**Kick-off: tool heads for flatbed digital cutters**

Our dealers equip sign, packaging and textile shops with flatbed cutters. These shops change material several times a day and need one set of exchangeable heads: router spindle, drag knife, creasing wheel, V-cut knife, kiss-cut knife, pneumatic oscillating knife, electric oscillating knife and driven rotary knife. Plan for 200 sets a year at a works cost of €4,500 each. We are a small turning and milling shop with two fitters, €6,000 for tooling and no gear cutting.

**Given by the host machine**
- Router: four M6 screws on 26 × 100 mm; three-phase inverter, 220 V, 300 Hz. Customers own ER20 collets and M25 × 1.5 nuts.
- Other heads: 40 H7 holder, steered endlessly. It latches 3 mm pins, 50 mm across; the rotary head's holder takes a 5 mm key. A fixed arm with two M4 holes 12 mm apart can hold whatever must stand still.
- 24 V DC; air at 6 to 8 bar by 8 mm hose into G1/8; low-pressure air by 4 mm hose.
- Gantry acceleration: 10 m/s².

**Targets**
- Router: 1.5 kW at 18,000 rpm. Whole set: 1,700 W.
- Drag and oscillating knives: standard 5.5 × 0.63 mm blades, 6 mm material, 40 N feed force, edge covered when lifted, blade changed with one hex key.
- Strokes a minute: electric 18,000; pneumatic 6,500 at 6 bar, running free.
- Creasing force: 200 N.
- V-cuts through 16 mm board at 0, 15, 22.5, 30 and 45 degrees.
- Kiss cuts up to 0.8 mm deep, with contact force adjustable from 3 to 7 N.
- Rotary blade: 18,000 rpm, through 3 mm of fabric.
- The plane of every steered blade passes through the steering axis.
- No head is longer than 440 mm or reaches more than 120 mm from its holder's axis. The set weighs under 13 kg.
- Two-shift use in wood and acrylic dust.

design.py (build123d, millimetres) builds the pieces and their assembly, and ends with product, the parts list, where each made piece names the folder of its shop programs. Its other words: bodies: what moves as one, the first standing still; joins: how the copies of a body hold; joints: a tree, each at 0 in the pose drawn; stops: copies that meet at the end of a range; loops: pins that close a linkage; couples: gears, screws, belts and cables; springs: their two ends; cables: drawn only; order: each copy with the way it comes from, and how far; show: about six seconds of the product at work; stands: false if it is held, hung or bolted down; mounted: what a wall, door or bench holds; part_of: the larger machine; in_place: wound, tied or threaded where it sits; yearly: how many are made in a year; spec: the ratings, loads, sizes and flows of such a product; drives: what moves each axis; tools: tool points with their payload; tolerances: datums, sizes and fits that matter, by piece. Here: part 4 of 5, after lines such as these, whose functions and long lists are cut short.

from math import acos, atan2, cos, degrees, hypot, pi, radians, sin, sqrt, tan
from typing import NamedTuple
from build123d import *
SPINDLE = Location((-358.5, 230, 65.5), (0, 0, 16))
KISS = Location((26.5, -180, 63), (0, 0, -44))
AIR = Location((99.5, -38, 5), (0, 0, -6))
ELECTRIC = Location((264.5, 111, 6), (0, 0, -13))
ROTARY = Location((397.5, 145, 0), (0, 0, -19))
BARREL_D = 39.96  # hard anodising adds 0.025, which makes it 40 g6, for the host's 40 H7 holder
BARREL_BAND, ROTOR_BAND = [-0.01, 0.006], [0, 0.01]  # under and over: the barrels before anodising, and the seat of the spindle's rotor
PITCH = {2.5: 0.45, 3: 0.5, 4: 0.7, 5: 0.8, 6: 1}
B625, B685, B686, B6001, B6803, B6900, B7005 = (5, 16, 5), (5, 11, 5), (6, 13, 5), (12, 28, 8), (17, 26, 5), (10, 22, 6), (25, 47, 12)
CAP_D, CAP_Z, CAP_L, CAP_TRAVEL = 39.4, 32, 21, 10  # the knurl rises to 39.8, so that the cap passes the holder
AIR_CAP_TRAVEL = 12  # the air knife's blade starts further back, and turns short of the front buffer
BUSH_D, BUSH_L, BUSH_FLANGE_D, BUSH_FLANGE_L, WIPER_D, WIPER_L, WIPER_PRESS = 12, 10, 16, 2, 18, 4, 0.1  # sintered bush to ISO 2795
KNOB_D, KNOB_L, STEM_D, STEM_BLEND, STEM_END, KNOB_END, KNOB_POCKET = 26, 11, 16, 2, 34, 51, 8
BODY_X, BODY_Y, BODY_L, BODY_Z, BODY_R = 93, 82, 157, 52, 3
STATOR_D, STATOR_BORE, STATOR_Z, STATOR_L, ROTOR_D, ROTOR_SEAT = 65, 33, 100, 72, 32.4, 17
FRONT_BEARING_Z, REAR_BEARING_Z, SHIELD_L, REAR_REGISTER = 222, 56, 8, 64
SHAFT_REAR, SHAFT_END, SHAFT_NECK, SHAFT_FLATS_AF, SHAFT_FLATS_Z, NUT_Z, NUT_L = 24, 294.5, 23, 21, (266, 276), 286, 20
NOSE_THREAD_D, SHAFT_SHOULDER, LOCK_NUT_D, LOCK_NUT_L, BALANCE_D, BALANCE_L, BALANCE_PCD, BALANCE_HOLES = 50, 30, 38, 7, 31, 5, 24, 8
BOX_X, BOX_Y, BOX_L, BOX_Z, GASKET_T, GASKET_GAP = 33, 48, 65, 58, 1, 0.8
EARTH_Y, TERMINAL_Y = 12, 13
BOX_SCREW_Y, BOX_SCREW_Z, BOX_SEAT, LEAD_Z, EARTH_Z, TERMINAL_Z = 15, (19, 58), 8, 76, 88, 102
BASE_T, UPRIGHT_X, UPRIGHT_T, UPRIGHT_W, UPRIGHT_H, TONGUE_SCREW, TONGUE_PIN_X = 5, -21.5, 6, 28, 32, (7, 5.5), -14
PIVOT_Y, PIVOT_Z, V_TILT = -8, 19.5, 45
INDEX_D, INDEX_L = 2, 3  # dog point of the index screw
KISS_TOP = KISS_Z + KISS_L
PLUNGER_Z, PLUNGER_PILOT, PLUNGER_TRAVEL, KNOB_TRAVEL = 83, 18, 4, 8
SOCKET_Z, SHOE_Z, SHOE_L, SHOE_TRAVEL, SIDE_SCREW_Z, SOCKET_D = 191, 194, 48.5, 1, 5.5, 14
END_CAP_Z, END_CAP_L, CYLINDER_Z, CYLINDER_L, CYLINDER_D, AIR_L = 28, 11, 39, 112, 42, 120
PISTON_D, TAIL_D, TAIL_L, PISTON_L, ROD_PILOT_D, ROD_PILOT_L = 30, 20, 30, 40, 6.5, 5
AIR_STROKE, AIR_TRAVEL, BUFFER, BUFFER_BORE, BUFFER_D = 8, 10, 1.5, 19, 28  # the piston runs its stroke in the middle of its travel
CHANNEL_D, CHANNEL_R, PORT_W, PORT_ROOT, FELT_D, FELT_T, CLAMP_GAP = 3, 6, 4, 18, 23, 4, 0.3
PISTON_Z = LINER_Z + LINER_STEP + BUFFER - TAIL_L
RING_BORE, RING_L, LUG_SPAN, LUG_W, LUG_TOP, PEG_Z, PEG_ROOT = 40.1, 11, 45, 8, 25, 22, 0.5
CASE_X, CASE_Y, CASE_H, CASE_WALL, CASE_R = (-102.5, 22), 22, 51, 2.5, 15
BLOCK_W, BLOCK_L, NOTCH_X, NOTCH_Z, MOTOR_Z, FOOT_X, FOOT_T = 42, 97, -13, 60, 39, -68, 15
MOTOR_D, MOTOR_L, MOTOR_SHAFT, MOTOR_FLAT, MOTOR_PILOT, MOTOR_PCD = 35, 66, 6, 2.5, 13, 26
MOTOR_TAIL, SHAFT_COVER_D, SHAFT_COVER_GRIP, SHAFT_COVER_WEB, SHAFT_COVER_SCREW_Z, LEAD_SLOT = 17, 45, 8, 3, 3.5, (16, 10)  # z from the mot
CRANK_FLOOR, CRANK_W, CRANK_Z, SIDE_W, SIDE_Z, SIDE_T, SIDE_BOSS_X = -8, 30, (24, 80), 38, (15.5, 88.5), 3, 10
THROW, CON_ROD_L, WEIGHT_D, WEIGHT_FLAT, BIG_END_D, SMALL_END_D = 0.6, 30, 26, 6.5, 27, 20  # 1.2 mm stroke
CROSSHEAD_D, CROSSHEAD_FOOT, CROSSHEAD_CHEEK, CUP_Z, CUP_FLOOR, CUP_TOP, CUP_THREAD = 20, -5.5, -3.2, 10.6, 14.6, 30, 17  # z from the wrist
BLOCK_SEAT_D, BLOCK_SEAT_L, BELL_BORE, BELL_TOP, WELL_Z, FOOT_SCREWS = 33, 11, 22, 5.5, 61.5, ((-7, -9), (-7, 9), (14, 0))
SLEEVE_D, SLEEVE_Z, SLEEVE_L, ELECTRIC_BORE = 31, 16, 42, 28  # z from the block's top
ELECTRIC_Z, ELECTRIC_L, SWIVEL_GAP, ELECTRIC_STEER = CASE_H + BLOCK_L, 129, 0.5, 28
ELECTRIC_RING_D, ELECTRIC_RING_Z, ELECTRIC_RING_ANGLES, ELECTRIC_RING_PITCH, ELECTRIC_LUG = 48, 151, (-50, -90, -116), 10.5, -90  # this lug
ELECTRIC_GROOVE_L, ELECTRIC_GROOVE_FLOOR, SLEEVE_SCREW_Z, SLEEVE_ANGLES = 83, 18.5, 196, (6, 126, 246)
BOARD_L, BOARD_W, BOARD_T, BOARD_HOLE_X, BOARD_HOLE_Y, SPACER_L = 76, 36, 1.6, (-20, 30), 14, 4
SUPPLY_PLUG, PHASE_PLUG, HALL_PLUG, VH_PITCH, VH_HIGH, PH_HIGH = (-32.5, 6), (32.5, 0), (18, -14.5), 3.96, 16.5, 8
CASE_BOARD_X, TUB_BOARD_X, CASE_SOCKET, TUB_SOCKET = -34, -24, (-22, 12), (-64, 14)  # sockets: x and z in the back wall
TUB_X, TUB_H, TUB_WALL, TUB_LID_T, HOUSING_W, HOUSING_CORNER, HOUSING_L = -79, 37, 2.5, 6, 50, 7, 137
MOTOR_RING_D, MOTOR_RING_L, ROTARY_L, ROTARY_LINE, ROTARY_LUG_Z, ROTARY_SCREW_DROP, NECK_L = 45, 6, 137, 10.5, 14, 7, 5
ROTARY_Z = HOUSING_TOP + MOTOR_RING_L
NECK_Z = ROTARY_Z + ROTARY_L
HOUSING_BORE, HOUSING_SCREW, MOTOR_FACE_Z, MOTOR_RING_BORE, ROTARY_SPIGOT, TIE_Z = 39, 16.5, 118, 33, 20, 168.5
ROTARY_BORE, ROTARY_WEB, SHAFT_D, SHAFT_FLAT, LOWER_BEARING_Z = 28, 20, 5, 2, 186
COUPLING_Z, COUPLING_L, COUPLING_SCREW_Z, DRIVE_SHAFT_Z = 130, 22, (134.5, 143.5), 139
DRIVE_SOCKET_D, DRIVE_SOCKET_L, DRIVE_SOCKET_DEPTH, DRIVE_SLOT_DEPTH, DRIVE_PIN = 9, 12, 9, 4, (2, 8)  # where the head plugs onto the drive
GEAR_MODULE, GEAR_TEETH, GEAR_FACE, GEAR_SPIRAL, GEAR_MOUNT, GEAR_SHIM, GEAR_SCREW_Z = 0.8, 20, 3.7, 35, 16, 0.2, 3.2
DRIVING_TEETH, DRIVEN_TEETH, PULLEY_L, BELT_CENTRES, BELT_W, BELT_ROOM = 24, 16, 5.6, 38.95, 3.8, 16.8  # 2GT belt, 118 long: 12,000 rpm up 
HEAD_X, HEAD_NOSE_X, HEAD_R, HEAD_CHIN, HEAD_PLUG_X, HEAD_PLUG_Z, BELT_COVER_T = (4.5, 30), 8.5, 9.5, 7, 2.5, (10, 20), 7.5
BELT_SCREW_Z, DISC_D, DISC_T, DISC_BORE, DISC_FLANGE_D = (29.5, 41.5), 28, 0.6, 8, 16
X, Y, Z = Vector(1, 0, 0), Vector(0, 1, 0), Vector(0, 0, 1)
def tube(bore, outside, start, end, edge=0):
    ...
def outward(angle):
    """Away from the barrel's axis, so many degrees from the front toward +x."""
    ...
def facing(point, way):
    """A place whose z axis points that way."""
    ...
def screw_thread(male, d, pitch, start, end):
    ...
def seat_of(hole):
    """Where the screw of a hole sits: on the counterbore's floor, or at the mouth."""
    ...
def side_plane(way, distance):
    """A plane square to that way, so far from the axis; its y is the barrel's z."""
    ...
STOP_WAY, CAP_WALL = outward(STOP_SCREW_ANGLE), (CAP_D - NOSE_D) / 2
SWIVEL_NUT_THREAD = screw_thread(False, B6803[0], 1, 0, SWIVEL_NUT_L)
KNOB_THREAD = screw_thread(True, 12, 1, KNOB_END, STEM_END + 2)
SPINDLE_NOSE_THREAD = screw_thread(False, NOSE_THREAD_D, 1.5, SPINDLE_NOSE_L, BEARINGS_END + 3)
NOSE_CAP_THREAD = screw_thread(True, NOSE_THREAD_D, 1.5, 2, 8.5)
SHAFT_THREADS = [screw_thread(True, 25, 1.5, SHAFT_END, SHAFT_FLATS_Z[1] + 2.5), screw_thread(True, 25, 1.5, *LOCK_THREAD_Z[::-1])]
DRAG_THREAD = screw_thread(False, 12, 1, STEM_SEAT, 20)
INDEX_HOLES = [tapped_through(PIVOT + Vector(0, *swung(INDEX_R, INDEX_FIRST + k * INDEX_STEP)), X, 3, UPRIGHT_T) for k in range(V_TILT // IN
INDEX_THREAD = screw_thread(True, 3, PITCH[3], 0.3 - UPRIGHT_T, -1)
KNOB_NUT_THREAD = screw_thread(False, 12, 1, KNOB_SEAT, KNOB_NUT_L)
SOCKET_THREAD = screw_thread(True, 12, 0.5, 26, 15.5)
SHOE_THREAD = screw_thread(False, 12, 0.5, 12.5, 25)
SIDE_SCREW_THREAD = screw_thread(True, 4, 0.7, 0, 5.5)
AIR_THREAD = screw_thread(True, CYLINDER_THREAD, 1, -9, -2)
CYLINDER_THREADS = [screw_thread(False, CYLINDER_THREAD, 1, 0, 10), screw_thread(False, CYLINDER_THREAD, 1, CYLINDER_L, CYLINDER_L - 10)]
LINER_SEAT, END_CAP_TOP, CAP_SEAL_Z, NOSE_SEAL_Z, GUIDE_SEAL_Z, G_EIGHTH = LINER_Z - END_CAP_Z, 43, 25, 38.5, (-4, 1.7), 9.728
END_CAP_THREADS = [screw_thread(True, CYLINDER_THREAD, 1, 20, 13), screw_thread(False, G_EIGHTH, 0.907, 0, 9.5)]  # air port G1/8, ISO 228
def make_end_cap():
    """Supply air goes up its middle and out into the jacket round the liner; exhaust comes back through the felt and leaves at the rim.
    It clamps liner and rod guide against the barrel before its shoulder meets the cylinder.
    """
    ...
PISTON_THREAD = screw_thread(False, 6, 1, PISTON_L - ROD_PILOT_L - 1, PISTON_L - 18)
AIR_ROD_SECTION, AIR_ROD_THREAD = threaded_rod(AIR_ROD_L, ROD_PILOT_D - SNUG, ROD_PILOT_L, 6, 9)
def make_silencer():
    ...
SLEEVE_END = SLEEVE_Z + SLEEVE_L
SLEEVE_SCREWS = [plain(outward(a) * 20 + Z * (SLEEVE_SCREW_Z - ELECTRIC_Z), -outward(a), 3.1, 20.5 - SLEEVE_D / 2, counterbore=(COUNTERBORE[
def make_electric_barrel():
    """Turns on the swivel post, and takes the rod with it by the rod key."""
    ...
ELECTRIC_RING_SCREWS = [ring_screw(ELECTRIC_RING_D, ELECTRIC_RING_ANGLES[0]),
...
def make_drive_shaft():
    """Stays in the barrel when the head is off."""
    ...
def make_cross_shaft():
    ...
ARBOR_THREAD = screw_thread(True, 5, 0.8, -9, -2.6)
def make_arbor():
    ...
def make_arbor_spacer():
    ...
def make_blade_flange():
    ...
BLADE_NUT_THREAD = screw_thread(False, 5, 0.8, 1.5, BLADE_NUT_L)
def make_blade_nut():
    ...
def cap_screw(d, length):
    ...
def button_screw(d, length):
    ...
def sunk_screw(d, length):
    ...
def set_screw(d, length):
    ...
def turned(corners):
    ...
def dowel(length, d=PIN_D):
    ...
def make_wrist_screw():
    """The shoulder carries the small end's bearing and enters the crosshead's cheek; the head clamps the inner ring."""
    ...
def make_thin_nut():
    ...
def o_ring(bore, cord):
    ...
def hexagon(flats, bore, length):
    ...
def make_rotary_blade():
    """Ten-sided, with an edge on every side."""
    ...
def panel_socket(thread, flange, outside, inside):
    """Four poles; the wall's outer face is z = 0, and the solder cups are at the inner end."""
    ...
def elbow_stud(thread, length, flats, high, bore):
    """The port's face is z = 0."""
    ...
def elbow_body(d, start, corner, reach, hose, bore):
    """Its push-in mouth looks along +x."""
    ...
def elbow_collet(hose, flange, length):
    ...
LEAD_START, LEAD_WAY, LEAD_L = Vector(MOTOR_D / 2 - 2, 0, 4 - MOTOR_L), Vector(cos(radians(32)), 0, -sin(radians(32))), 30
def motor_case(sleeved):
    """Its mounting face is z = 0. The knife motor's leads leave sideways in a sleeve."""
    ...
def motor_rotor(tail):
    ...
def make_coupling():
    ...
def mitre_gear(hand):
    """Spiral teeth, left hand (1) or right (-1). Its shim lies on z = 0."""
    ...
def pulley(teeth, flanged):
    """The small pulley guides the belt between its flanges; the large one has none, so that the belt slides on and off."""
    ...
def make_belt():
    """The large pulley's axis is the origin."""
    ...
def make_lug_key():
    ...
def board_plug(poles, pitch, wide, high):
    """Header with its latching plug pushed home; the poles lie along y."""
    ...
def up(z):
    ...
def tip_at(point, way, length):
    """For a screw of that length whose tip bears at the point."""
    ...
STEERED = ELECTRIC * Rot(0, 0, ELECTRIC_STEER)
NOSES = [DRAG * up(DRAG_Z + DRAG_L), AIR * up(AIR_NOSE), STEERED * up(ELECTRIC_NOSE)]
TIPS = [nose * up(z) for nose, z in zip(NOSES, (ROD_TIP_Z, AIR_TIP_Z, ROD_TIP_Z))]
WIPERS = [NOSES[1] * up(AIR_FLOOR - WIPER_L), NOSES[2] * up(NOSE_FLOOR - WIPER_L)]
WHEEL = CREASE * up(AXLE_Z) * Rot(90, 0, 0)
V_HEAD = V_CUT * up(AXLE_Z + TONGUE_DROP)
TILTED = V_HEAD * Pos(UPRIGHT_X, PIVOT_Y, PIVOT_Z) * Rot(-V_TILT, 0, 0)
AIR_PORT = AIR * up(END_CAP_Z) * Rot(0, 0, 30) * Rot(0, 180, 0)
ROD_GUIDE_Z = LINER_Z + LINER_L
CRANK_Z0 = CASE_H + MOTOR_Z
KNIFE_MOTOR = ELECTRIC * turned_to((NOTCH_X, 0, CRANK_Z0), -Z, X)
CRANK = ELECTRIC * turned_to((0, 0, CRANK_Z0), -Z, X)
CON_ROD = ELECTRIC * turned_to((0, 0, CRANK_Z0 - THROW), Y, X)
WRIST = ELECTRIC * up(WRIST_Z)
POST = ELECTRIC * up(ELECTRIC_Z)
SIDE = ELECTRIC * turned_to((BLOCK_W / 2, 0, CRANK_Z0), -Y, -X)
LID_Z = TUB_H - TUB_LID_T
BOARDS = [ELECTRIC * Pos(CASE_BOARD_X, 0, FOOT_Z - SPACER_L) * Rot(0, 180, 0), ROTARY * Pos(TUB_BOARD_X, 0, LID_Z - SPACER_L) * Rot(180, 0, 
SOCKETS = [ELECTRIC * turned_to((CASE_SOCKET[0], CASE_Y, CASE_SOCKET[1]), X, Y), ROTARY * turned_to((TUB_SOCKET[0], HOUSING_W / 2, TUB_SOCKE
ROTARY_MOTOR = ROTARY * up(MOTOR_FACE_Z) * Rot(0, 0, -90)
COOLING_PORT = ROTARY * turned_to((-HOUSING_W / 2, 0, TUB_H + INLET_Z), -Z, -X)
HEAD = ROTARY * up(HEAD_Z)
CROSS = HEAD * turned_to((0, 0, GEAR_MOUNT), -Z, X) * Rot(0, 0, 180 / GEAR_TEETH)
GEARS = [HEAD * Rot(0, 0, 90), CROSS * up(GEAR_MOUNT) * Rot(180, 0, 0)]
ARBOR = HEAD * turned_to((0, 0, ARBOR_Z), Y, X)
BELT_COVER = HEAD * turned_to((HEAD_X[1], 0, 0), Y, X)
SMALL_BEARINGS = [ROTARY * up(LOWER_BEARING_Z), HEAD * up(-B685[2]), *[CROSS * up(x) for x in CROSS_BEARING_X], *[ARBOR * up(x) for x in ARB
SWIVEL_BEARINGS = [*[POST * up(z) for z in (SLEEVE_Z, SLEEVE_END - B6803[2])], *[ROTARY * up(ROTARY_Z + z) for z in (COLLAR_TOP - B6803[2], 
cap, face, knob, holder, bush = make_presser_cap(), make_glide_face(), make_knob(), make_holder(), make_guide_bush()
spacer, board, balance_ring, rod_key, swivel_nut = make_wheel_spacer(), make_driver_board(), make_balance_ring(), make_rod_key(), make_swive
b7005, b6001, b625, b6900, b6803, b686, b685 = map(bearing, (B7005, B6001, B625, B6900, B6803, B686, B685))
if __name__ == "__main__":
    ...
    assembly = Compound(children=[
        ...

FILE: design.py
        AIR * up(END_CAP_Z) * make_end_cap(),  # End cap
        *[AIR * up(z + 1.05) * o_ring(33, 1.5) for z in (END_CAP_Z + CAP_SEAL_Z, ROD_GUIDE_Z + GUIDE_SEAL_Z[1])],  # Cylinder seal
        AIR * up(ROD_GUIDE_Z + GUIDE_SEAL_Z[0] + 1.05) * o_ring(27, 1.5),  # Guide seal
        AIR * up(END_CAP_Z + NOSE_SEAL_Z + 1.05) * o_ring(25, 1.5),  # Liner seal
        AIR * up(END_CAP_Z + END_CAP_TOP - FELT_T) * make_silencer(),  # Silencer
        AIR_PORT * elbow_stud(G_EIGHTH, 8, 17, 8.5, 6),  # Air elbow stud
        AIR_PORT * elbow_body(16, 8.5, 20.5, 24.5, 8, 6),  # Air elbow body
        AIR_PORT * facing((24.5, 0, 20.5), X) * elbow_collet(8, 14, 2),  # Air elbow collet
        # electric oscillating knife
        ELECTRIC * up(CASE_H) * make_crank_block(),  # Crank block
        KNIFE_MOTOR * motor_case(True),  # Knife motor case
        KNIFE_MOTOR * motor_rotor(MOTOR_TAIL),  # Knife motor rotor
        KNIFE_MOTOR * up(-MOTOR_L) * make_shaft_cover(),  # Shaft cover
        KNIFE_MOTOR * tip_at((0, -MOTOR_D / 2, SHAFT_COVER_SCREW_Z - MOTOR_L), -Y, 5) * set_screw(4, 5),  # Shaft cover screw
        *[ELECTRIC * up(CASE_H) * seat_of(h) * sunk_screw(3, 10) for h in BLOCK_MOTOR_SCREWS],  # Knife motor screw
        CRANK * make_eccentric(),  # Eccentric
        CRANK * tip_at((-MOTOR_FLAT, 0, ECCENTRIC_HOLES[0].at.Z), -X, 8) * set_screw(3, 8),  # Eccentric screw
        CRANK * Pos(THROW, 0, -B6900[2] / 2) * b6900[0],  # Big end bearing inner
        CRANK * Pos(THROW, 0, -B6900[2] / 2) * b6900[1],  # Big end bearing outer
        CON_ROD * make_con_rod(),  # Connecting rod
        CON_ROD * Pos(0, CON_ROD_L, -B625[2] / 2) * b625[0],  # Small end bearing inner
        CON_ROD * Pos(0, CON_ROD_L, -B625[2] / 2) * b625[1],  # Small end bearing outer
        CON_ROD * Pos(0, CON_ROD_L, B625[2] / 2) * make_wrist_screw(),  # Wrist screw
        WRIST * make_crosshead(),  # Crosshead
        *[WRIST * up(CUP_FLOOR + k * B625[2]) * b625[0] for k in range(2)],  # Rod bearing inner
        *[WRIST * up(CUP_FLOOR + k * B625[2]) * b625[1] for k in range(2)],  # Rod bearing outer
        WRIST * up(CUP_FLOOR - 2.5) * make_thin_nut(),  # Rod nut
        WRIST * up(CUP_SEAT) * make_cup_nut(),  # Cup nut
        TIPS[2] * make_electric_rod(),  # Electric rod
        CRANK * up(SIDE_BOSS_X) * b686[0],  # Outer bearing inner
        CRANK * up(SIDE_BOSS_X) * b686[1],  # Outer bearing outer
        SIDE * make_side_cover(),  # Side cover
        *[SIDE * seat_of(h) * sunk_screw(3, 8) for h in SIDE_COVER_SCREWS],  # Side cover screw
        POST * make_swivel_post(),  # Swivel post
        *[ELECTRIC * up(CASE_H) * seat_of(h) * sunk_screw(4, 10) for h in POST_SCREWS],  # Post screw
        STEERED * up(ELECTRIC_Z) * make_swivel_sleeve(),  # Swivel sleeve
        STEERED * up(ELECTRIC_Z) * make_electric_barrel(),  # Electric barrel
        *[STEERED * up(ELECTRIC_Z) * seat_of(h) * button_screw(3, 8) for h in SLEEVE_SCREWS],  # Sleeve screw
        WIPERS[1] * up(-BUSH_FLANGE_L - 0.5) * bush,  # Guide bush-4
        POST * facing((0, 0, BELL_TOP), -Z) * bush,  # Guide bush-5
        STEERED * up(ELECTRIC_RING_Z) * make_electric_ring(),  # Electric ring
        STEERED * up(ELECTRIC_RING_Z) * seat_of(ELECTRIC_RING_SCREWS[0]) * button_screw(3, 8),  # Ring index screw
        STEERED * tip_at(outward(ELECTRIC_RING_ANGLES[1]) * ELECTRIC_GROOVE_FLOOR + Z * (ELECTRIC_RING_Z + RING_L / 2), outward(ELECTRIC_RING_ANGLES[1]), 6) * button_screw(3, 6),  # Ring key screw
        STEERED * tip_at(outward(ELECTRIC_RING_ANGLES[2]) * BARREL_D / 2 + Z * (ELECTRIC_RING_Z + RING_L / 2), outward(ELECTRIC_RING_ANGLES[2]), 5) * button_screw(3, 5),  # Ring clamp screw
        ELECTRIC * up(FOOT_Z) * make_foot(),  # Foot
        *[ELECTRIC * up(FOOT_Z) * seat_of(h) * cap_screw(4, 16) for h in FOOT_BOLTS],  # Foot screw
        ELECTRIC * make_case_front(),  # Case front
        ELECTRIC * make_case_back(),  # Case back
        *[ELECTRIC * seat_of(h) * button_screw(4, 8) for way in (-Y, Y) for h in case_screws(way)],  # Case screw
        # swivels, driver boards and sockets of both motor heads
        *[place * b6803[0] for place in SWIVEL_BEARINGS],  # Swivel bearing inner
        *[place * b6803[1] for place in SWIVEL_BEARINGS],  # Swivel bearing outer
        *[place * swivel_nut for place in (POST * up(SLEEVE_END), ROTARY * facing((0, 0, ROTARY_Z - ROTARY_SPIGOT), -Z))],  # Swivel nut
        *[place * board for place in BOARDS],  # Driver board
        *[place * Pos(x, y, -SPACER_L) * turned(tube(3.2, 6, 0, SPACER_L)) for place in BOARDS for x, y in BOARD_HOLES],  # Board spacer
        *[place * Pos(x, y, BOARD_T) * button_screw(3, 10) for place in BOARDS for x, y in BOARD_HOLES],  # Board screw
        *[place * Pos(*SUPPLY_PLUG, BOARD_T) * board_plug(4, VH_PITCH, 8.5, VH_HIGH) for place in BOARDS],  # Supply plug
        *[place * Pos(*PHASE_PLUG, BOARD_T) * board_plug(3, VH_PITCH, 8.5, VH_HIGH) for place in BOARDS],  # Phase plug
        *[place * Pos(*HALL_PLUG, BOARD_T) * Rot(0, 0, 90) * board_plug(5, 2, 4.5, PH_HIGH) for place in BOARDS],  # Hall plug
        *[place * panel_socket(12, 16, 12, 9) for place in SOCKETS],  # Power socket
        *[place * up(-CASE_WALL - 3) * hexagon(14, 12, 3) for place in SOCKETS],  # Power socket nut

        # driven rotary knife
        ROTARY * up(TUB_H) * make_motor_housing(),  # Motor housing
        ROTARY * up(LID_Z) * make_box_lid(),  # Box lid
        *[ROTARY * up(LID_Z) * seat_of(h) * sunk_screw(3, 12) for h in LID_BOLTS],  # Lid screw
        ROTARY * make_driver_box(),  # Driver box
        *[ROTARY * seat_of(h) * button_screw(3, 8) for h in TUB_SCREWS],  # Driver box screw
        COOLING_PORT * elbow_stud(5, 4.5, 9, 7.5, 2.5),  # Cooling elbow stud
        COOLING_PORT * elbow_body(9.5, 7.5, 16.5, 17, 4, 2.5),  # Cooling elbow body
        COOLING_PORT * facing((17, 0, 16.5), X) * elbow_collet(4, 9.5, 3.2),  # Cooling elbow collet
        ROTARY * up(MOTOR_FACE_Z) * make_motor_ring(),  # Motor ring
        ROTARY_MOTOR * motor_case(False),  # Rotary motor case
        ROTARY_MOTOR * motor_rotor(0),  # Rotary motor rotor
        *[ROTARY * up(MOTOR_FACE_Z) * seat_of(h) * sunk_screw(3, 10) for h in RING_MOTOR_SCREWS],  # Rotary motor screw
        ROTARY * up(ROTARY_Z) * make_swivel_collar(),  # Swivel collar
        ROTARY * up(ROTARY_Z) * make_rotary_barrel(),  # Rotary barrel
        *[ROTARY * up(TUB_H) * seat_of(h) * sunk_screw(4, 14) for h in HOUSING_TIES],  # Housing screw
        ROTARY * side_plane(-Y, LUG_KEY[2]).location * Pos(0, ROTARY_Z + ROTARY_LUG_Z) * make_lug_key(),  # Lug key
        ROTARY * up(COUPLING_Z) * make_coupling(),  # Coupling
        *[ROTARY * tip_at((0, r, z), Y, 5) * set_screw(3, 5) for r, z in zip((MOTOR_FLAT, SHAFT_FLAT), COUPLING_SCREW_Z)],  # Coupling screw
        ROTARY * up(DRIVE_SHAFT_Z) * make_drive_shaft(),  # Drive shaft
        ROTARY * facing((0, -DRIVE_PIN[1] / 2, DRIVE_PIN_Z), Y) * dowel(*DRIVE_PIN[::-1]),  # Drive pin
        ROTARY * up(NECK_Z) * make_pinion_shaft(),  # Pinion shaft
        *[place * b685[0] for place in SMALL_BEARINGS],  # Shaft bearing inner
        *[place * b685[1] for place in SMALL_BEARINGS],  # Shaft bearing outer
        ROTARY * up(NECK_Z) * make_neck(),  # Neck
        ROTARY * up(ROTARY_Z) * seat_of(NECK_SCREW) * sunk_screw(4, 14),  # Neck screw
        HEAD * make_rotary_head(),  # Rotary head
        *[ROTARY * up(NECK_Z) * seat_of(h) * cap_screw(3, 25) for h in HEAD_BOLTS],  # Head screw
        *[HEAD * seat_of(h) * cap_screw(2.5, 4) for h in HEAD_PLUGS],  # Grease plug
        GEARS[0] * mitre_gear(1),  # Driving gear
        GEARS[1] * mitre_gear(-1),  # Driven gear
        *[place * turned(tube(SHAFT_D + 0.1, 6.8, 0, GEAR_SHIM)) for place in GEARS],  # Gear shim
        *[place * tip_at((SHAFT_FLAT, 0, GEAR_SCREW_Z), X, 4) * set_screw(3, 4) for place in GEARS],  # Gear screw
        CROSS * make_cross_shaft(),  # Cross shaft
        ARBOR * make_arbor(),  # Arbor
        ARBOR * up(ARBOR_BEARING_X[0] + B685[2]) * make_arbor_spacer(),  # Arbor spacer
        CROSS * up(HEAD_X[1]) * pulley(DRIVING_TEETH, False),  # Plain pulley
        ARBOR * up(HEAD_X[1]) * pulley(DRIVEN_TEETH, True),  # Flanged pulley
        BELT_COVER * Pos(0, GEAR_MOUNT, 1.1) * make_belt(),  # Belt
        BELT_COVER * make_belt_cover(),  # Belt cover
        *[BELT_COVER * seat_of(h) * cap_screw(2.5, 10) for h in BELT_COVER_HOLES],  # Belt cover screw
        ARBOR * up(DISC_T / 2) * make_blade_flange(),  # Blade flange
        ARBOR * make_rotary_blade(),  # Rotary blade
        ARBOR * facing((0, 0, -DISC_T / 2), -Z) * make_blade_nut(),  # Blade nut
    ])


# ================================================================ the product
ALLOY, STRONG_ALLOY, EXTRUDED = "aluminium 6061-T6", "aluminium 7075-T6", "aluminium 6063-T6"
STAINLESS, TOUGH_STEEL, BRONZE = "stainless steel 303", "alloy steel 42CrMo4", "phosphor bronze"
SILVER, CHAMPAGNE, GREY, DARK_GREY, BLACK = "#d2d2d8 aluminium", "#a39482 aluminium", "#98928f aluminium", "#6a696b aluminium", "#22242a aluminium"


def made(folder, material, finish=None, *threads, **more):
    return {"folder": folder, "material": material, "finish": finish or material, **({"threads": list(threads)} if threads else {}), **more}


def bought(name, finish, material, grams=None, *threads, **more):
    return {"bought": name, "finish": finish, "material": material, **({"grams": grams} if grams else {}), **({"threads": list(threads)} if threads else {}), **more}


def standard(table, finish=None):
    return {name: {"bought": size, **({"finish": finish} if finish else {})} for size, names in table.items() for name in names.split(", ")}


def side_thread(d, start, end):
    return {"male": False, "d": d, "pitch": PITCH[d], "from": list(start), "to": list(end)}


def band(d, z, size, x=0):
    """The limits of a diameter whose axis runs along the piece's z."""
    return {"at": [x, 0, z], "d": d, "size": size}


def copies(*names):
    """Pin stands for Pin-1, Pin-2..4 for Pin-2, Pin-3 and Pin-4."""
    out = []
    for name in names:
        piece, _, numbers = name.partition("-")
        first, _, last = (numbers or "1").partition("..")
        out += [f"{piece}-{n}" for n in range(int(first), int(last or first) + 1)]
    return out


def spot(place, x=0, y=0, z=0):
    return [round(v, 4) for v in (place * Pos(x, y, z)).position]


def way_of(place, way):
    return [round(v, 7) for v in (place * Pos(way)).position - place.position]


def joint(name, kind, moves, place, way=Z, on="frame", **more):
    return {"name": name, "type": kind, "on": on, "moves": moves, "at": spot(place), "axis": way_of(place, way), **more}


def put(place, way, travel, *names):
    return {"put": [n if n[0] == "@" else c for n in names for c in ([n] if n[0] == "@" else copies(n))], "from": way_of(place, way), "travel": travel}


def first(*names):
    return {"put": copies(*names)}


def group(name, *steps):
    return {"group": name, "steps": list(steps)}


def stretched(name):
    return {"put": copies(name), "in_place": "opened"}


def rings(name, k=1):
    return f"{name} inner-{k}", f"{name} outer-{k}"


def joined(how, *pairs):
    return [[*copies(a, b), how] for a, b in pairs]


def wire(d, colour, place, *points):
    """Points (x, y, z, way) in that place."""
    return {"d": d, "finish": f"{colour} plastic", "through": [["frame", spot(place, *p[:3]), way_of(place, Vector(p[3]).normalized())] for p in points]}


def knife_nose(k, place, blade, cap, face):
    return [put(place, Z, 40, f"Blade collar-{k}"), put(place, Z, 40, blade), put(place, Y, 25, f"Collar screw-{k}", f"Blade screw-{k}"), put(place, Z, 75, f"Cap spring-{k}"),
            group(cap, first(cap), put(place, Z, 15, face)), put(place, Z, 50, "@" + cap), put(place, STOP_WAY, 15, f"Cap stop screw-{k}")]


def bayonet_keys(place, k):
    return [step for n, way in ((k, X), (k + 1, -X)) for step in (put(place, way, 10, f"Bayonet key-{n}"), put(place, way, 12, f"Bayonet pin-{n}", f"Key screw-{n}"))]


def fork_ends(place, k):
    return [put(place, -Y, 40, f"Axle-{k}"), put(place, X, 20, f"Axle lock screw-{2 * k - 1}"), put(place, -X, 20, f"Axle lock screw-{2 * k}"),
            put(place, -Z, 10, f"Rear cap-{k}"), put(place, -Z, 20, f"Rear cap screw-{2 * k - 1}..{2 * k}"), *bayonet_keys(place, 2 * k - 1)]


def driver(k, place):
    return [group(f"board {k}", first(f"Driver board-{k}"), put(place, -Z, 20, f"Supply plug-{k}", f"Phase plug-{k}", f"Hall plug-{k}")),
            put(place, -Z, 10, f"Board spacer-{4 * k - 3}..{4 * k}"), put(place, -Z, 20, f"@board {k}"), put(place, -Z, 20, f"Board screw-{4 * k - 3}..{4 * k}")]


MOTOR_THREADS = [side_thread(3, (x, y, 0), (x, y, -6)) for x, y in MOTOR_SCREW_PLACES]
SPINDLE_MOTOR = "frameless two-pole induction motor 65 x 72, wound stator and cage rotor, 220 V 300 Hz 1.5 kW 5.8 A 18000 rpm, with thermal protector"
KNIFE_MOTOR_NAME = "brushless motor 35 x 66, 24 V 100 W 18000 rpm, with Hall sensors, rear shaft and side lead"
ROTARY_MOTOR_NAME = "brushless motor 35 x 66, 24 V 100 W 12000 rpm, with Hall sensors"
AIR_ELBOW, COOLING_ELBOW = "push-in swivel elbow G1/8 for 8 mm hose, 10 bar", "push-in swivel elbow M5 for 4 mm hose, 10 bar"
FRONT_BEARING = "angular contact ball bearing 7005C-2RZ P4, 25 x 47 x 12, greased, with non-contact seals, one of a preloaded pair"
ROD_BEARING = "angular contact ball bearing 725A, 5 x 16 x 5, greased, one of a preloaded pair"
MITRE_GEAR = "spiral mitre gear, hardened and lapped, module 0.8, 20 teeth, bore 5"
CAPS = [("drag cap", "frame", "Drag barrel"), ("air cap", "frame", "Air barrel"), ("electric cap", "electric barrel", "Electric barrel")]
BARREL_FIT, AXLE_FIT = band(BARREL_D, 90, BARREL_BAND), {"d": B625[0], "size": "H7", "position": 0.1}
INDEX_PULL = 720 * (INDEX_L + 0.5)
CAP_TRAVELS = {"drag cap": CAP_TRAVEL, "air cap": AIR_CAP_TRAVEL, "electric cap": CAP_TRAVEL}
CAP_SHOW = {f"{name} lift": -travel for name, travel in CAP_TRAVELS.items()}
PHASES = [(-1, "brown"), (0, "black"), (1, "blue")]
CORES = [(-1.5, "red"), (-0.5, "black"), (0.5, "white"), (1.5, "green")]
CASE_MOUTH, TUB_MOUTH = FOOT_Z - SPACER_L - BOARD_T - VH_HIGH, LID_Z - SPACER_L - BOARD_T - VH_HIGH
SLEEVE = Vector(NOTCH_X + (LEAD_START + LEAD_WAY * LEAD_L).Z, 0, CRANK_Z0 - (LEAD_START + LEAD_WAY * LEAD_L).X)
SLEEVE_WAY = (LEAD_WAY.Z, 0, -LEAD_WAY.X)
SOCKET_X = -BODY_X / 2 - GASKET_GAP - BOX_X / 2

product = {
    "name": "Eight tool heads for a flatbed digital cutter",
    "yearly": 200,
    "pieces": {
        "Spindle body": made("spindle_body", EXTRUDED, "#c6c6cb aluminium"),
        "Spindle shaft": made("spindle_shaft", TOUGH_STEEL, "steel", *SHAFT_THREADS),
        "Spindle nose": made("spindle_nose", STAINLESS, "#a89e94 stainless steel", SPINDLE_NOSE_THREAD),
        "Nose cap": made("nose_cap", STAINLESS, "#a89e94 stainless steel", NOSE_CAP_THREAD),
        "Balance ring": made("balance_ring", STAINLESS),
        "Rear shield": made("rear_shield", ALLOY, SILVER),
        "Fan": made("fan", "PA12", "black plastic"),
        "Fan cover": made("fan_cover", "PA12", "#4b4b50 plastic"),
        "Terminal box": made("terminal_box", "PA12", "#5f6264 plastic"),
        "Box gasket": made("box_gasket", "rubber NBR", "black rubber"),
        "Drag barrel": made("drag_barrel", ALLOY, CHAMPAGNE, DRAG_THREAD),
        "Drag knob": made("knob", ALLOY, "#b5a692 aluminium", KNOB_THREAD),
        "Kiss knob": made("knob", ALLOY, GREY, KNOB_THREAD),
        "Rod support": made("rod_support", ALLOY, SILVER),
        "Drag rod": made("drag_rod", TOUGH_STEEL, "steel"),
        "Blade collar": made("blade_collar", STAINLESS),
        "Cap spring": made("cap_spring", "stainless steel 304", "#b3a594 stainless steel"),
        "Drag cap": made("presser_cap", ALLOY, "#a39489 aluminium"),
        "Air cap": made("presser_cap", ALLOY, "#846a58 aluminium"),
        "Electric cap": made("presser_cap", ALLOY, "#47474c aluminium"),
        "Drag glide face": made("glide_face", "acetal (POM)", "black plastic"),
        "Air glide face": made("glide_face", "acetal (POM)", "#58463c plastic"),
        "Tall glide face": made("tall_glide_face", "acetal (POM)", "#3c3d42 plastic"),
        "Crease holder": made("holder", ALLOY, DARK_GREY),
        "V holder": made("holder", ALLOY, "#96948c aluminium"),
        "Rear cap": made("rear_cap", ALLOY, DARK_GREY),
        "Axle": made("axle", STAINLESS),
        "Bayonet key": made("bayonet_key", STAINLESS),
        "Creasing wheel": made("creasing_wheel", STAINLESS),
        "Wheel spacer": made("wheel_spacer", STAINLESS),
        "Tongue": made("tongue", ALLOY, "#a5a198 aluminium"),
        "V bracket": made("v_bracket", STRONG_ALLOY, "#bdb3a9 aluminium", side_thread(3, INDEX_HOLES[-1].at, INDEX_HOLES[-1].at + X * UPRIGHT_T)),
        "Tilting block": made("tilting_block", STRONG_ALLOY, "#bdb3a9 aluminium"),
        "Clamp plate": made("clamp_plate", TOUGH_STEEL, "#8d8981 nickel"),
        "Index screw": made("index_screw", STAINLESS, None, INDEX_THREAD),
        "Kiss barrel": made("kiss_barrel", ALLOY, GREY),
        "Knob nut": made("knob_nut", BRONZE, None, KNOB_NUT_THREAD),
        "Plunger guide": made("plunger_guide", ALLOY, GREY),
        "Plunger": made("plunger", TOUGH_STEEL, "steel"),
        "Force spring": made("force_spring", "stainless steel 304"),
        "Blade socket": made("blade_socket", TOUGH_STEEL, "blackened steel", SOCKET_THREAD),
        "Glide shoe": made("glide_shoe", ALLOY, GREY, SHOE_THREAD, side_thread(4, (12, 0, SIDE_SCREW_Z), (SOCKET_D / 2, 0, SIDE_SCREW_Z))),
        "Side screw": made("side_screw", STAINLESS, None, SIDE_SCREW_THREAD),
        "Air barrel": made("air_barrel", ALLOY, "#a48b72 aluminium", AIR_THREAD),
        "Air ring": made("air_ring", TOUGH_STEEL, "#97806a nickel"),
        "Cylinder": made("cylinder", ALLOY, "#928a8b aluminium", *CYLINDER_THREADS),
        "End cap": made("end_cap", ALLOY, "#e2e5e8 aluminium", *END_CAP_THREADS),
        "Liner": made("liner", "case-hardening steel 16MnCr5", "steel"),
        "Piston": made("piston", STRONG_ALLOY, DARK_GREY, PISTON_THREAD),
        "Rod guide": made("rod_guide", BRONZE),
        "Air rod": made("air_rod", TOUGH_STEEL, "steel", AIR_ROD_THREAD),
        "Rod key": made("rod_key", BRONZE),
        "Silencer": made("silencer", "felt"),
        "Crank block": made("crank_block", ALLOY, "#b59a68 aluminium"),
        "Side cover": made("side_cover", ALLOY, "#b59a68 aluminium"),
        "Eccentric": made("eccentric", TOUGH_STEEL, "steel"),
        "Connecting rod": made("con_rod", STRONG_ALLOY),
        "Crosshead": made("crosshead", STRONG_ALLOY, None, CROSSHEAD_THREAD),
        "Cup nut": made("cup_nut", STRONG_ALLOY, None, CUP_NUT_THREAD),
        "Electric rod": made("electric_rod", TOUGH_STEEL, "steel", ELECTRIC_ROD_THREAD),
        "Swivel post": made("swivel_post", STRONG_ALLOY, SILVER, POST_THREAD),
        "Swivel sleeve": made("swivel_sleeve", ALLOY),
        "Swivel nut": made("swivel_nut", STAINLESS, None, SWIVEL_NUT_THREAD),
        "Electric barrel": made("electric_barrel", ALLOY, BLACK),
        "Electric ring": made("electric_ring", TOUGH_STEEL, "blackened steel"),
        "Foot": made("foot", ALLOY, "#d9bfa4 aluminium"),
        "Case front": made("case_front", ALLOY, "#c8690c aluminium"),
        "Case back": made("case_back", ALLOY, "#c8690c aluminium"),
        "Shaft cover": made("shaft_cover", ALLOY, BLACK),
        "Driver board": made("driver_board", "FR4", "green plastic"),
        "Motor housing": made("motor_housing", EXTRUDED, SILVER),
        "Box lid": made("box_lid", ALLOY, SILVER),
        "Driver box": made("driver_box", ALLOY, SILVER),
        "Motor ring": made("motor_ring", ALLOY, "#aaa6a2 aluminium"),
        "Swivel collar": made("swivel_collar", ALLOY, "#827762 aluminium"),
        "Rotary barrel": made("rotary_barrel", ALLOY, "#827762 aluminium", ROTARY_THREAD),
        "Neck": made("neck", ALLOY, "#8f8675 aluminium"),
        "Rotary head": made("rotary_head", ALLOY, "#dededf aluminium"),
        "Belt cover": made("belt_cover", ALLOY, "#dededf aluminium"),
        "Drive shaft": made("drive_shaft", TOUGH_STEEL, "steel"),
        "Pinion shaft": made("pinion_shaft", TOUGH_STEEL, "steel"),
        "Cross shaft": made("cross_shaft", STAINLESS),
        "Arbor": made("arbor", TOUGH_STEEL, "steel", ARBOR_THREAD),
        "Arbor spacer": made("arbor_spacer", STAINLESS),
        "Blade flange": made("blade_flange", STAINLESS),
        "Blade nut": made("blade_nut", TOUGH_STEEL, "blackened steel", BLADE_NUT_THREAD),
        "Stator": bought(SPINDLE_MOTOR, "copper", "electrical steel", 1150),
        "Rotor": bought(SPINDLE_MOTOR, "steel", "electrical steel", 290),
        "Front bearing inner": bought(FRONT_BEARING, "steel", "bearing steel", 26),
        "Front bearing outer": bought(FRONT_BEARING, "steel", "bearing steel", 50),
        "Lock nut": bought("bearing lock nut KM5, M25 x 1.5", "steel", "steel", 25, screw_thread(False, 25, 1.5, 0, LOCK_NUT_L)),
        "Collet": bought("spring collet ER20, 6 mm", "steel", "spring steel", 42),
        "Collet nut": bought("collet nut ER20-A, M25 x 1.5", "#4a4644 steel", "steel", 62, screw_thread(False, 25, 1.5, 0, 11)),
        "Wave spring": bought("wave spring washer 27.6 x 22 for a 28 mm bearing, 60 N at 2 mm", "steel", "spring steel", 2),
        "Fan washer": bought("large washer 4.3 x 15 x 1.2", "steel", "steel", 1.5),
        "Terminal block": bought("porcelain terminal block, 3 poles, 400 V 16 A", "white plastic", "porcelain", 16),
        "Lead grommet": bought("rubber sleeve grommet for a 12 mm hole, 14 long", "black rubber", "rubber", 1),
        "Earth washer": bought("toothed lock washer DIN 6797 A 4.3", "zinc steel", "spring steel", 0.1),
        "Earth tag": bought("crimp ring terminal M4", "brass", "copper", 1),
        "Spindle socket": bought("panel socket M20 x 1, 3 poles and earth, 500 V 15 A, keyed", "black plastic", "PA6", 24, screw_thread(True, 20, 1, 0, -9)),
        "Spindle socket nut": bought("socket nut M20 x 1", "chrome", "brass", 6, screw_thread(False, 20, 1, 0, 4)),
        "Blade": bought("carbide blade 28 x 5.5 x 0.63", "#55565a steel", "carbide"),
        "Long blade": bought("carbide oscillating blade 33 x 5.5 x 0.63", "#55565a steel", "carbide"),
        "V blade": bought("carbide V-cut blade 40 x 12 x 0.63", "steel", "carbide"),
        "Kiss blade": bought("carbide kiss-cut blade 2 x 23, flatted shank", "#55565a steel", "carbide"),
        "Rotary blade": bought("ten-sided carbide rotary blade 28 x 8 x 0.6", "steel", "carbide"),
        "Air elbow stud": bought(AIR_ELBOW, "#c9b7a2 steel", "brass", 16, screw_thread(True, G_EIGHTH, 0.907, 0, -8)),
        "Air elbow body": bought(AIR_ELBOW, "white plastic", "PBT", 7),
        "Air elbow collet": bought(AIR_ELBOW, "#6f8fe0 plastic", "acetal", 0.5),
        "Cooling elbow stud": bought(COOLING_ELBOW, "#b9a898 steel", "brass", 4, screw_thread(True, 5, 0.8, 0, -4.5)),
        "Cooling elbow body": bought(COOLING_ELBOW, "white plastic", "PBT", 2),
        "Cooling elbow collet": bought(COOLING_ELBOW, "#d8ccc0 plastic", "acetal", 0.3),
        "Knife motor case": bought(KNIFE_MOTOR_NAME, "#1d1f26 paint", "steel", 230, *MOTOR_THREADS),
        "Knife motor rotor": bought(KNIFE_MOTOR_NAME, "steel", "steel", 75),
        "Rotary motor case": bought(ROTARY_MOTOR_NAME, "#1d1f26 paint", "steel", 225, *MOTOR_THREADS),
        "Rotary motor rotor": bought(ROTARY_MOTOR_NAME, "steel", "steel", 72),
        "Glide ring": bought("piston glide ring 30 x 28 x 2, carbon-filled PTFE", "black plastic", "PTFE", 0.4, flexible=True),  # the O-ring under it presses it to the bore
        "Rear buffer": bought("polyurethane washer 19 x 28 x 1.5, 90 Shore", "black rubber", "TPU"),
        "Front buffer": bought("polyurethane washer 19 x 28 x 1.5, 90 Shore", "black rubber", "TPU"),
        "Cap stop screw": bought("pan head screw with small head and dog point DIN 922 M4 x 3", "blackened steel", "steel", 0.7, screw_thread(True, 4, PITCH[4], 0, -3)),
        "Cross pin": bought("hardened dowel pin ISO 8734 3 x 12", "steel", "hardened steel", 0.7),
        "Guide bush": bought("oil-impregnated sintered bronze flanged bush 8 x 12 x 12, ISO 2795", "bronze", "sintered bronze", 6),
        "Wiper": bought("rod wiper 8 x 18 x 4, PTFE lip in a steel case, runs dry", "steel", "PTFE", 2.5),
        "Wrist screw": bought("hardened shoulder screw 5 x 6, M4", "blackened steel", "hardened steel", 2.5, screw_thread(True, 4, PITCH[4], -6, -12)),
        "Rod bearing inner": bought(ROD_BEARING, "steel", "bearing steel", 1.4),
        "Rod bearing outer": bought(ROD_BEARING, "steel", "bearing steel", 3.2),
        "Board spacer": bought("aluminium spacer 3.2 x 6 x 4", "aluminium", "aluminium", 0.2),
        "Supply plug": bought("JST VH header and plug, 4 poles, 10 A", "white plastic", "PA6", 3),
        "Phase plug": bought("JST VH header and plug, 3 poles, 10 A", "white plastic", "PA6", 2.4),
        "Hall plug": bought("JST PH header and plug, 5 poles, 2 A", "white plastic", "PA6", 0.8),
        "Power socket": bought("panel socket M12 x 1, T-coded, 4 poles, 63 V 12 A", "chrome", "brass", 14, screw_thread(True, 12, 1, 0, -9)),
        "Power socket nut": bought("socket nut M12 x 1", "chrome", "brass", 1.5, screw_thread(False, 12, 1, 0, 3)),
        "Lug key": bought("parallel key DIN 6885 A 5 x 5 x 9", "steel", "steel", 1.5),
        "Coupling": bought("shaft coupling 16 x 22, bores 6 and 5, 0.5 N m", "aluminium", "aluminium", 10,
                           *[side_thread(3, (0, 8, z - COUPLING_Z), (0, 2.5, z - COUPLING_Z)) for z in COUPLING_SCREW_Z]),
        **{name: bought(f"{MITRE_GEAR}, {hand} hand", "steel", "steel", 8, side_thread(3, (6, 0, GEAR_SCREW_Z), (2.5, 0, GEAR_SCREW_Z)))
           for name, hand in (("Driving gear", "right"), ("Driven gear", "left"))},
        "Gear shim": bought("shim 5 x 6.8, 0.1 to 0.3 thick, picked for 0.05 of backlash", "steel", "steel", 0.03),
        "Flanged pulley": bought("timing pulley 2GT, 16 teeth, two flanges, 5 mm D bore", "aluminium", "aluminium", 1),
        "Plain pulley": bought("timing pulley 2GT, 24 teeth, no flanges, 5 mm D bore", "aluminium", "aluminium", 2.1),
        "Belt": bought("timing belt 118-2GT, 3.8 wide", "black rubber", "rubber", 0.6),
        **standard({
            "BEARING 6001-2RZ": "Rear bearing inner, Rear bearing outer",  # sealed without contact, greased for life, with C3 play
            "BEARING 625-2RS": "Wheel bearing inner, Wheel bearing outer, Small end bearing inner, Small end bearing outer",
            "BEARING 6900-2RS": "Big end bearing inner, Big end bearing outer", "BEARING 686-2RS": "Outer bearing inner, Outer bearing outer",  # both with C3 play
            "BEARING 685-2RS": "Shaft bearing inner, Shaft bearing outer", "BEARING 6803-2RS": "Swivel bearing inner, Swivel bearing outer",
            "ORING 16x1.5": "Knob ring", "ORING 33x1.5": "Cylinder seal", "ORING 27x1.5": "Guide seal", "ORING 25x1.5": "Liner seal, Piston seal",
            "ISO2338 3x10": "Bayonet pin, Bracket dowel", "ISO2338 3x8": "Stop pin, Plunger key", "ISO2338 2x8": "Drive pin", "ISO4035 M5": "Rod nut",
        }),
        **standard({
            "ISO4762 M4x16": "Nose screw, Shield screw, Cover screw, Foot screw", "ISO4762 M4x10": "Fan screw", "ISO4762 M3x25": "Head screw", "ISO4762 M3x16": "Box screw",
            "ISO4762 M3x12": "Rear cap screw", "ISO4762 M3x8": "Terminal screw", "ISO4762 M2.5x10": "Belt cover screw",
            "ISO7380 M4x8": "Earth screw, Case screw", "ISO7380 M3x10": "Plate screw, Board screw", "ISO7380 M3x8": "Air ring screw, Ring index screw, Sleeve screw",
            "ISO7380 M3x6": "Bonding screw, Ring key screw", "ISO7380 M3x5": "Ring clamp screw",
            "ISO10642 M4x14": "Housing screw, Neck screw", "ISO10642 M4x10": "Post screw", "ISO10642 M3x12": "Bracket screw, Lid screw",
            "ISO10642 M3x10": "Knife motor screw, Rotary motor screw", "ISO10642 M3x8": "Side cover screw",
        }, "stainless steel"),
        **standard({
            "ISO4762 M4x16": "Pivot screw", "ISO4762 M3x6": "Key screw", "ISO4762 M2.5x4": "Grease plug", "ISO7380 M3x8": "Driver box screw",
            "ISO4026 M5x16": "Rod lock screw", "ISO4026 M5x8": "Tongue screw, Guide lock screw", "ISO4026 M4x8": "Blade screw", "ISO4026 M4x6": "Axle lock screw",
            "ISO4026 M4x5": "Collar screw, Shaft cover screw", "ISO4026 M3x8": "Eccentric screw", "ISO4026 M3x5": "Coupling screw", "ISO4026 M3x4": "Gear screw, Socket screw", "ISO4026 M3x3": "Kiss blade screw",
        }, "blackened steel"),
    },
    "bodies": {
        "frame": copies("Spindle body"),
        "spindle rotor": copies("Spindle shaft", "Rotor", "Balance ring-1..2", "Front bearing inner-1..2", "Rear bearing inner", "Lock nut", "Collet", "Collet nut", "Fan", "Fan washer", "Fan screw"),
        "drag cap": copies("Drag cap", "Drag glide face", "Cap stop screw-1"),
        "air cap": copies("Air cap", "Air glide face", "Cap stop screw-2"),
        "electric cap": copies("Electric cap", "Tall glide face", "Cap stop screw-3"),
        "wheel": copies("Creasing wheel", "Wheel bearing outer-1..2"),
        "V block": copies("Tilting block", "V blade", "Clamp plate", "Plate screw-1..2"),
        "index screw": copies("Index screw"),
        "kiss knob": copies("Kiss knob"),
        "plunger": copies("Plunger", "Blade socket", "Socket screw", "Kiss blade", "Kiss blade screw"),
        "shoe": copies("Glide shoe"),
        "side screw": copies("Side screw"),
        "piston": copies("Piston", "Piston seal", "Glide ring", "Air rod", "Rear buffer", "Blade collar-2", "Collar screw-2", "Blade screw-2", "Blade-2"),
        "crank": copies("Knife motor rotor", "Eccentric", "Eccentric screw", "Big end bearing inner", "Outer bearing inner"),
        "connecting rod": copies("Connecting rod", "Big end bearing outer", "Small end bearing outer"),
        "electric barrel": copies("Electric barrel", "Swivel sleeve", "Sleeve screw-1..3", "Swivel bearing outer-1..2", "Guide bush-4", "Wiper-2", "Rod key-2", "Cap spring-3",
                                  "Electric ring", "Ring index screw", "Ring key screw", "Ring clamp screw"),
        "blade carrier": copies("Electric rod", "Rod bearing inner-1..2", "Rod nut", "Blade collar-3", "Collar screw-3", "Blade screw-3", "Long blade"),
        "crosshead": copies("Crosshead", "Cup nut", "Rod bearing outer-1..2", "Wrist screw", "Small end bearing inner"),
        "rotary barrel": copies("Rotary barrel", "Swivel bearing inner-3..4", "Swivel nut-2", "Lug key", "Neck", "Neck screw", "Rotary head", "Head screw-1..3", "Grease plug-1..2",
                                "Shaft bearing outer-1..7", "Belt", "Belt cover", "Belt cover screw-1..2"),
        "drive shaft": copies("Rotary motor rotor", "Coupling", "Coupling screw-1..2", "Drive shaft", "Drive pin", "Pinion shaft", "Shaft bearing inner-1..2", "Shaft bearing inner-7",
                              "Driving gear", "Gear shim-1", "Gear screw-1"),
        "cross shaft": copies("Cross shaft", "Shaft bearing inner-3..4", "Driven gear", "Gear shim-2", "Gear screw-2", "Plain pulley"),
        "arbor": copies("Arbor", "Shaft bearing inner-5..6", "Arbor spacer", "Flanged pulley", "Blade flange", "Rotary blade", "Blade nut"),
    },
    "joins": [
        *joined("press", ("Stator", "Spindle body"), *[(c, "Spindle shaft") for c in copies("Rotor", "Balance ring-1..2")], ("Lead grommet", "Spindle body"),
                *[(c, "Drag barrel") for c in copies("Cross pin-1..2")],
                ("Drag glide face", "Drag cap"), ("Air glide face", "Air cap"), ("Tall glide face", "Electric cap"),
                *[(f"Bayonet pin-{k}", f"Bayonet key-{k}") for k in range(1, 7)], ("Bracket dowel", "Tongue"), ("Stop pin", "V bracket"),
                ("Guide bush-1", "Plunger guide"), ("Guide bush-2", "Plunger guide"), ("Plunger key", "Plunger guide"), ("Guide bush-3", "Air barrel"), ("Wiper-1", "Air barrel"),
                ("Guide bush-4", "Electric barrel"), ("Wiper-2", "Electric barrel"), ("Guide bush-5", "Swivel post"), ("Drive pin", "Drive shaft")),
        # each elbow comes assembled: its release collet is captive and its body swivels on the stud
        *joined("press", *[(f"{kind} elbow {part}", f"{kind} elbow body") for kind in ("Air", "Cooling") for part in ("stud", "collet")]),
        *joined("press", ("Rear bearing inner", "Spindle shaft"), ("Big end bearing inner", "Eccentric"), ("Outer bearing inner", "Eccentric")),
        # retaining compound: thin bearing rings bear no press fit, and the pulleys' flats carry their torque
        *joined("glue", ("Wheel bearing outer-1", "Creasing wheel"), ("Wheel bearing outer-2", "Creasing wheel"), ("Knob nut", "Kiss barrel"), ("Blade socket", "Plunger"),
                ("Rod support", "Drag barrel"), ("Front buffer", "Rod guide"), ("Rod key-1", "Air barrel"), ("Rod key-2", "Electric barrel"),
                ("Big end bearing outer", "Connecting rod"), ("Small end bearing outer", "Connecting rod"), ("Outer bearing outer", "Side cover"), ("Lug key", "Rotary barrel"),
                *[(f"Swivel bearing {ring}-{k}", seat) for ring, seats in (("inner", ("Swivel post", "Rotary barrel")), ("outer", ("Swivel sleeve", "Swivel collar")))
                  for first_copy, seat in zip((1, 3), seats) for k in (first_copy, first_copy + 1)],
                ("Shaft bearing outer-1", "Rotary barrel"), ("Shaft bearing outer-2", "Neck"), ("Shaft bearing outer-7", "Neck"),
                *[(f"Shaft bearing outer-{k}", "Rotary head") for k in range(3, 7)], ("Plain pulley", "Cross shaft"), ("Flanged pulley", "Arbor")),

        # removable thread locker on what turns or shakes; flats on the shaft drive the fan, so its screw carries no torque
        *joined("glue", ("Fan screw", "Spindle shaft"), ("Lock nut", "Spindle shaft"), ("Nose cap", "Spindle nose"), *[(s, "Spindle body") for s in copies("Cover screw-1..4")],
                ("Rod lock screw", "Drag barrel"), *zip(copies("Cap stop screw-1..3"), ("Drag cap", "Air cap", "Electric cap")), ("Socket screw", "Blade socket"),
                ("Air rod", "Piston"), ("Cylinder", "Air barrel"), ("End cap", "Cylinder"), *[(s, "Air barrel") for s in copies("Air ring screw-1..2")],
                ("Collar screw-2", "Blade collar-2"), ("Collar screw-3", "Blade collar-3"), ("Eccentric screw", "Eccentric"),
                ("Wrist screw", "Crosshead"), ("Cup nut", "Crosshead"), ("Rod nut", "Electric rod"), ("Swivel nut-1", "Swivel post"), ("Swivel nut-2", "Rotary barrel"),
                *[(s, "Knife motor case") for s in copies("Knife motor screw-1..4")], *[(s, "Swivel sleeve") for s in copies("Sleeve screw-1..3")],
                *[(s, "Swivel post") for s in copies("Post screw-1..2")], *[(s, "Crank block") for s in copies("Side cover screw-1..4", "Foot screw-1..3")],
                *[(s, "Coupling") for s in copies("Coupling screw-1..2")], ("Gear screw-1", "Driving gear"), ("Gear screw-2", "Driven gear")),
        ["V blade-1", "Clamp plate-1", "clamp"],
        *[[f"{plug} plug-{k}", f"Driver board-{k}", "solder"] for k in (1, 2) for plug in ("Supply", "Phase", "Hall")],  # the header is soldered, the plug latches in it
    ],
    "joints": [
        joint("spindle", "hinge", "spindle rotor", SPINDLE * up(FRONT_BEARING_Z)),
        joint("electric steering", "hinge", "electric barrel", POST * up(SLEEVE_Z)),
        joint("rotary steering", "hinge", "rotary barrel", ROTARY * up(ROTARY_Z)),
        *[joint(f"{name} lift", "slide", name, nose * up(CAP_Z), on=base, range=[-CAP_TRAVELS[name], 0]) for (name, base, _), nose in zip(CAPS, NOSES)],
        joint("creasing wheel", "hinge", "wheel", WHEEL),
        joint("index", "screw", "index screw", V_HEAD * seat_of(INDEX_HOLES[-1]), pitch=PITCH[3], range=[0, 720 * UPRIGHT_T], comes_out=True),
        # the pivot screw is slackened for the move, and then clamps the block's face to the bracket
        joint("V tilt", "hinge", "V block", TILTED, X, range=[0, V_TILT], after={"index": INDEX_PULL}, holds_by=copies("Tilting block", "V bracket")),
        joint("kiss force", "screw", "kiss knob", KISS * up(KNOB_END), pitch=1, range=[0, 360 * KNOB_TRAVEL],  # it also screws right out, to change the spring
              holds_by=copies("Knob ring", "Kiss knob")),
        joint("kiss plunger", "slide", "plunger", KISS * up(KISS_TOP), range=[-PLUNGER_TRAVEL, 0]),
        joint("shoe lock", "screw", "side screw", KISS * up(SHOE_Z + SIDE_SCREW_Z), X, on="shoe", pitch=PITCH[4], range=[0, 2880], comes_out=True),
        joint("blade exposure", "screw", "shoe", KISS * up(SHOE_Z), on="plunger", pitch=0.5, range=[-720 * SHOE_TRAVEL, 7920], comes_out=True,
              after={"shoe lock": 180}, holds_by=copies("Side screw", "Blade socket")),
        joint("air stroke", "slide", "piston", AIR * up(PISTON_Z + TAIL_L), range=[0, AIR_TRAVEL]),
        joint("knife motor", "hinge", "crank", CRANK),
        joint("big end", "hinge", "connecting rod", CON_ROD, on="crank"),
        joint("electric stroke", "slide", "blade carrier", NOSES[2], on="electric barrel", range=[0, 2 * THROW]),
        joint("rod swivel", "hinge", "crosshead", WRIST * up(CUP_FLOOR), on="blade carrier"),
        joint("rotary motor", "hinge", "drive shaft", ROTARY * up(LOWER_BEARING_Z), on="rotary barrel"),
        joint("cross shaft", "hinge", "cross shaft", CROSS * up(CROSS_BEARING_X[1]), on="rotary barrel"),
        joint("rotary blade", "hinge", "arbor", ARBOR * up(ARBOR_BEARING_X[1]), on="rotary barrel"),
    ],
    "stops": [
        *[{"joint": f"{name} lift", "at": end, "between": copies(f"Cap stop screw-{k + 1}", barrel)} for k, (name, _, barrel) in enumerate(CAPS) for end in (-CAP_TRAVELS[name], 0)],
        *[{"joint": "V tilt", "at": end, "between": copies("Tilting block", "Stop pin")} for end in (0, V_TILT)],
        *[{"joint": "kiss plunger", "at": end, "between": copies("Plunger", "Plunger key")} for end in (-PLUNGER_TRAVEL, 0)],
        {"joint": "kiss force", "at": 360 * KNOB_TRAVEL, "between": copies("Kiss knob", "Knob nut")},
        {"joint": "blade exposure", "at": -720 * SHOE_TRAVEL, "between": copies("Glide shoe", "Blade socket")},
        {"joint": "shoe lock", "at": 0, "between": copies("Side screw", "Blade socket")},
        {"joint": "air stroke", "at": 0, "between": copies("Rear buffer", "Liner")},
        {"joint": "air stroke", "at": AIR_TRAVEL, "between": copies("Piston", "Front buffer")},
    ],
    "loops": [{"between": ["connecting rod", "crosshead"], "at": spot(CON_ROD, 0, CON_ROD_L, -B625[2] / 2), "axis": way_of(CON_ROD, Z)}],
    "couples": [
        {"follows": "cross shaft", "drive": "rotary motor", "ratio": 1, "between": copies("Driven gear", "Driving gear")},
        {"follows": "rotary blade", "drive": "cross shaft", "between": copies("Flanged pulley", "Plain pulley"), "belt": "Belt-1"},
    ],
    "springs": [
        *[{"copy": f"Cap spring-{k + 1}", "from": [base, spot(nose)], "to": [name, spot(nose, z=CAP_Z)]} for k, ((name, base, _), nose) in enumerate(zip(CAPS, NOSES))],
        {"copy": "Force spring-1", "from": ["kiss knob", spot(KISS, z=KNOB_END - KNOB_POCKET)], "to": ["plunger", spot(KISS, z=PLUNGER_Z)]},
    ],
    "drives": [
        {"joint": "spindle", "by": copies("Stator", "Rotor"), "rated": 0.8, "peak": 1.2, "speed": 18000 * 6},
        {"joint": "air stroke", "by": copies("Liner", "Piston"), "rated": 158, "peak": 235, "speed": 2000},  # at 6 bar: 158 N back, 235 N forward
        {"joint": "knife motor", "by": copies("Knife motor case", "Knife motor rotor"), "rated": 0.053, "peak": 0.07, "speed": 18000 * 6},
        {"joint": "rotary motor", "by": copies("Rotary motor case", "Rotary motor rotor"), "rated": 0.08, "peak": 0.105, "speed": 12000 * 6, "with": "rotary steering"},
    ],
    "tools": [
        {"on": "Collet nut-1", "at": spot(SPINDLE, z=NUT_Z + NUT_L), "payload_kg": 0.1},
        {"on": "Blade collar-2", "at": spot(TIPS[1]), "payload_kg": 0.01},
        {"on": "Blade collar-3", "at": spot(TIPS[2]), "payload_kg": 0.01},
        {"on": "Arbor-1", "at": spot(ARBOR), "payload_kg": 0.01},
    ],
    # Spindle: 3 x 220 V, 300 Hz, 5.8 A from the host's inverter, by the 15 A socket and the terminal block to the stator; earth goes to its own screw on the body.
    # Electric and rotary knife, each: 24 V from the host, 4.9 A rated and 6.7 A at the driver's current limit, by the 12 A socket to plug J1 (supply, return, enable, speed).
    #   The board's bridge feeds the motor by plug J2; its 5 V regulator (15 mA) feeds the three Hall sensors by plug J3.
    #   A stall latches the bridge off after 0.4 s, until the host drops the enable line. Socket and leads stand still while the barrel is steered.
    # Pneumatic knife: 6 to 8 bar from the host's solenoid valve. The host's stop button cuts the 24 V, disables the inverter and vents the air. No head has a brake.
    # The spindle's fuse, overload trip and guard against restarting are those of the host's inverter.
    "cables": [
        *[wire(1.8, colour, SPINDLE, (-24.5, 2.5 * k, STATOR_Z - 16, -Z), (-32.5, 2.5 * k, LEAD_Z, -X), (-47, 2.5 * k, LEAD_Z, -X), (-55, 4 * k, LEAD_Z + 8, Z), (-55, 6 * k, TERMINAL_Z - 8, Z)) for k, colour in PHASES],
        *[wire(1.8, colour, SPINDLE, (SOCKET_X - 3, 3 * k, BOX_Z + 9, Z), (SOCKET_X - 5, 6 * k, TERMINAL_Z - 5, Z), (-BODY_X / 2 - 14, 6 * k, TERMINAL_Z + 4, X)) for k, colour in PHASES],
        wire(1.8, "green", SPINDLE, (SOCKET_X + 3, -6, BOX_Z + 9, Z), (SOCKET_X + 4, -8, EARTH_Z - 7, Z), (-54.5, -8.5, EARTH_Z, X), (-49, EARTH_Y - 12, EARTH_Z, Y)),
        *[wire(1.6, colour, ELECTRIC, (SLEEVE.X, 2 * k, SLEEVE.Z, SLEEVE_WAY), (-94, 3 * k, 35, -Z), (-74, VH_PITCH * k, CASE_MOUTH - 7.5, X), (CASE_BOARD_X - PHASE_PLUG[0], VH_PITCH * k, CASE_MOUTH, Z))
          for k, colour in PHASES],
        wire(1.5, "grey", ELECTRIC, (SLEEVE.X + 1.8, 0, SLEEVE.Z - 1.1, SLEEVE_WAY), (-90, -5, 33, -Z), (-70, HALL_PLUG[1], 15, X), (-59, HALL_PLUG[1], 15, X),
             (CASE_BOARD_X - HALL_PLUG[0], HALL_PLUG[1], CASE_MOUTH + VH_HIGH - PH_HIGH, Z)),
        *[wire(1.6, colour, ELECTRIC, (CASE_SOCKET[0] + 2 * k, CASE_Y - 9, CASE_SOCKET[1], -Y), (CASE_SOCKET[0] + 13, 3 + 2 * k, CASE_MOUTH - 6.5, X),
               (CASE_BOARD_X - SUPPLY_PLUG[0], SUPPLY_PLUG[1] + VH_PITCH * k, CASE_MOUTH, Z)) for k, colour in CORES],
        *[wire(1.6, colour, ROTARY, (11, 3 * k, MOTOR_FACE_Z - MOTOR_L, -Z), (16.5, VH_PITCH * k, TUB_H + 3, -Z), (19, VH_PITCH * k, TUB_MOUTH + 0.3, -Z), (13.75, VH_PITCH * k, TUB_MOUTH - 5.2, -X),
               (TUB_BOARD_X + PHASE_PLUG[0], VH_PITCH * k, TUB_MOUTH, Z)) for k, colour in PHASES],
        wire(1.5, "grey", ROTARY, (9, 7, MOTOR_FACE_Z - MOTOR_L, -Z), (15.5, 7.5, TUB_H + 3, -Z), (17, 10, 19, -Z), (8, -HALL_PLUG[1], 11, -X), (0, -HALL_PLUG[1], 11, -X),
             (TUB_BOARD_X + HALL_PLUG[0], -HALL_PLUG[1], TUB_MOUTH + VH_HIGH - PH_HIGH, Z)),
        *[wire(1.6, colour, ROTARY, (TUB_SOCKET[0] - 2 * k, HOUSING_W / 2 - 9, TUB_SOCKET[1], -Y), (-70 + 2 * k, 8 + VH_PITCH * k - SUPPLY_PLUG[1], 8, (0, -1, -0.5)),
               (-62, VH_PITCH * k - SUPPLY_PLUG[1], TUB_MOUTH - 5.3, X), (TUB_BOARD_X + SUPPLY_PLUG[0], VH_PITCH * k - SUPPLY_PLUG[1], TUB_MOUTH, Z)) for k, colour in [(-k, colour) for k, colour in CORES]],
    ],
    "order": [
        # router spindle
        first("Spindle body"), put(SPINDLE, Z, 130, "Stator"), put(SPINDLE, Z, 20, "Spindle nose"), put(SPINDLE, Z, 60, "Nose screw-1..4"),
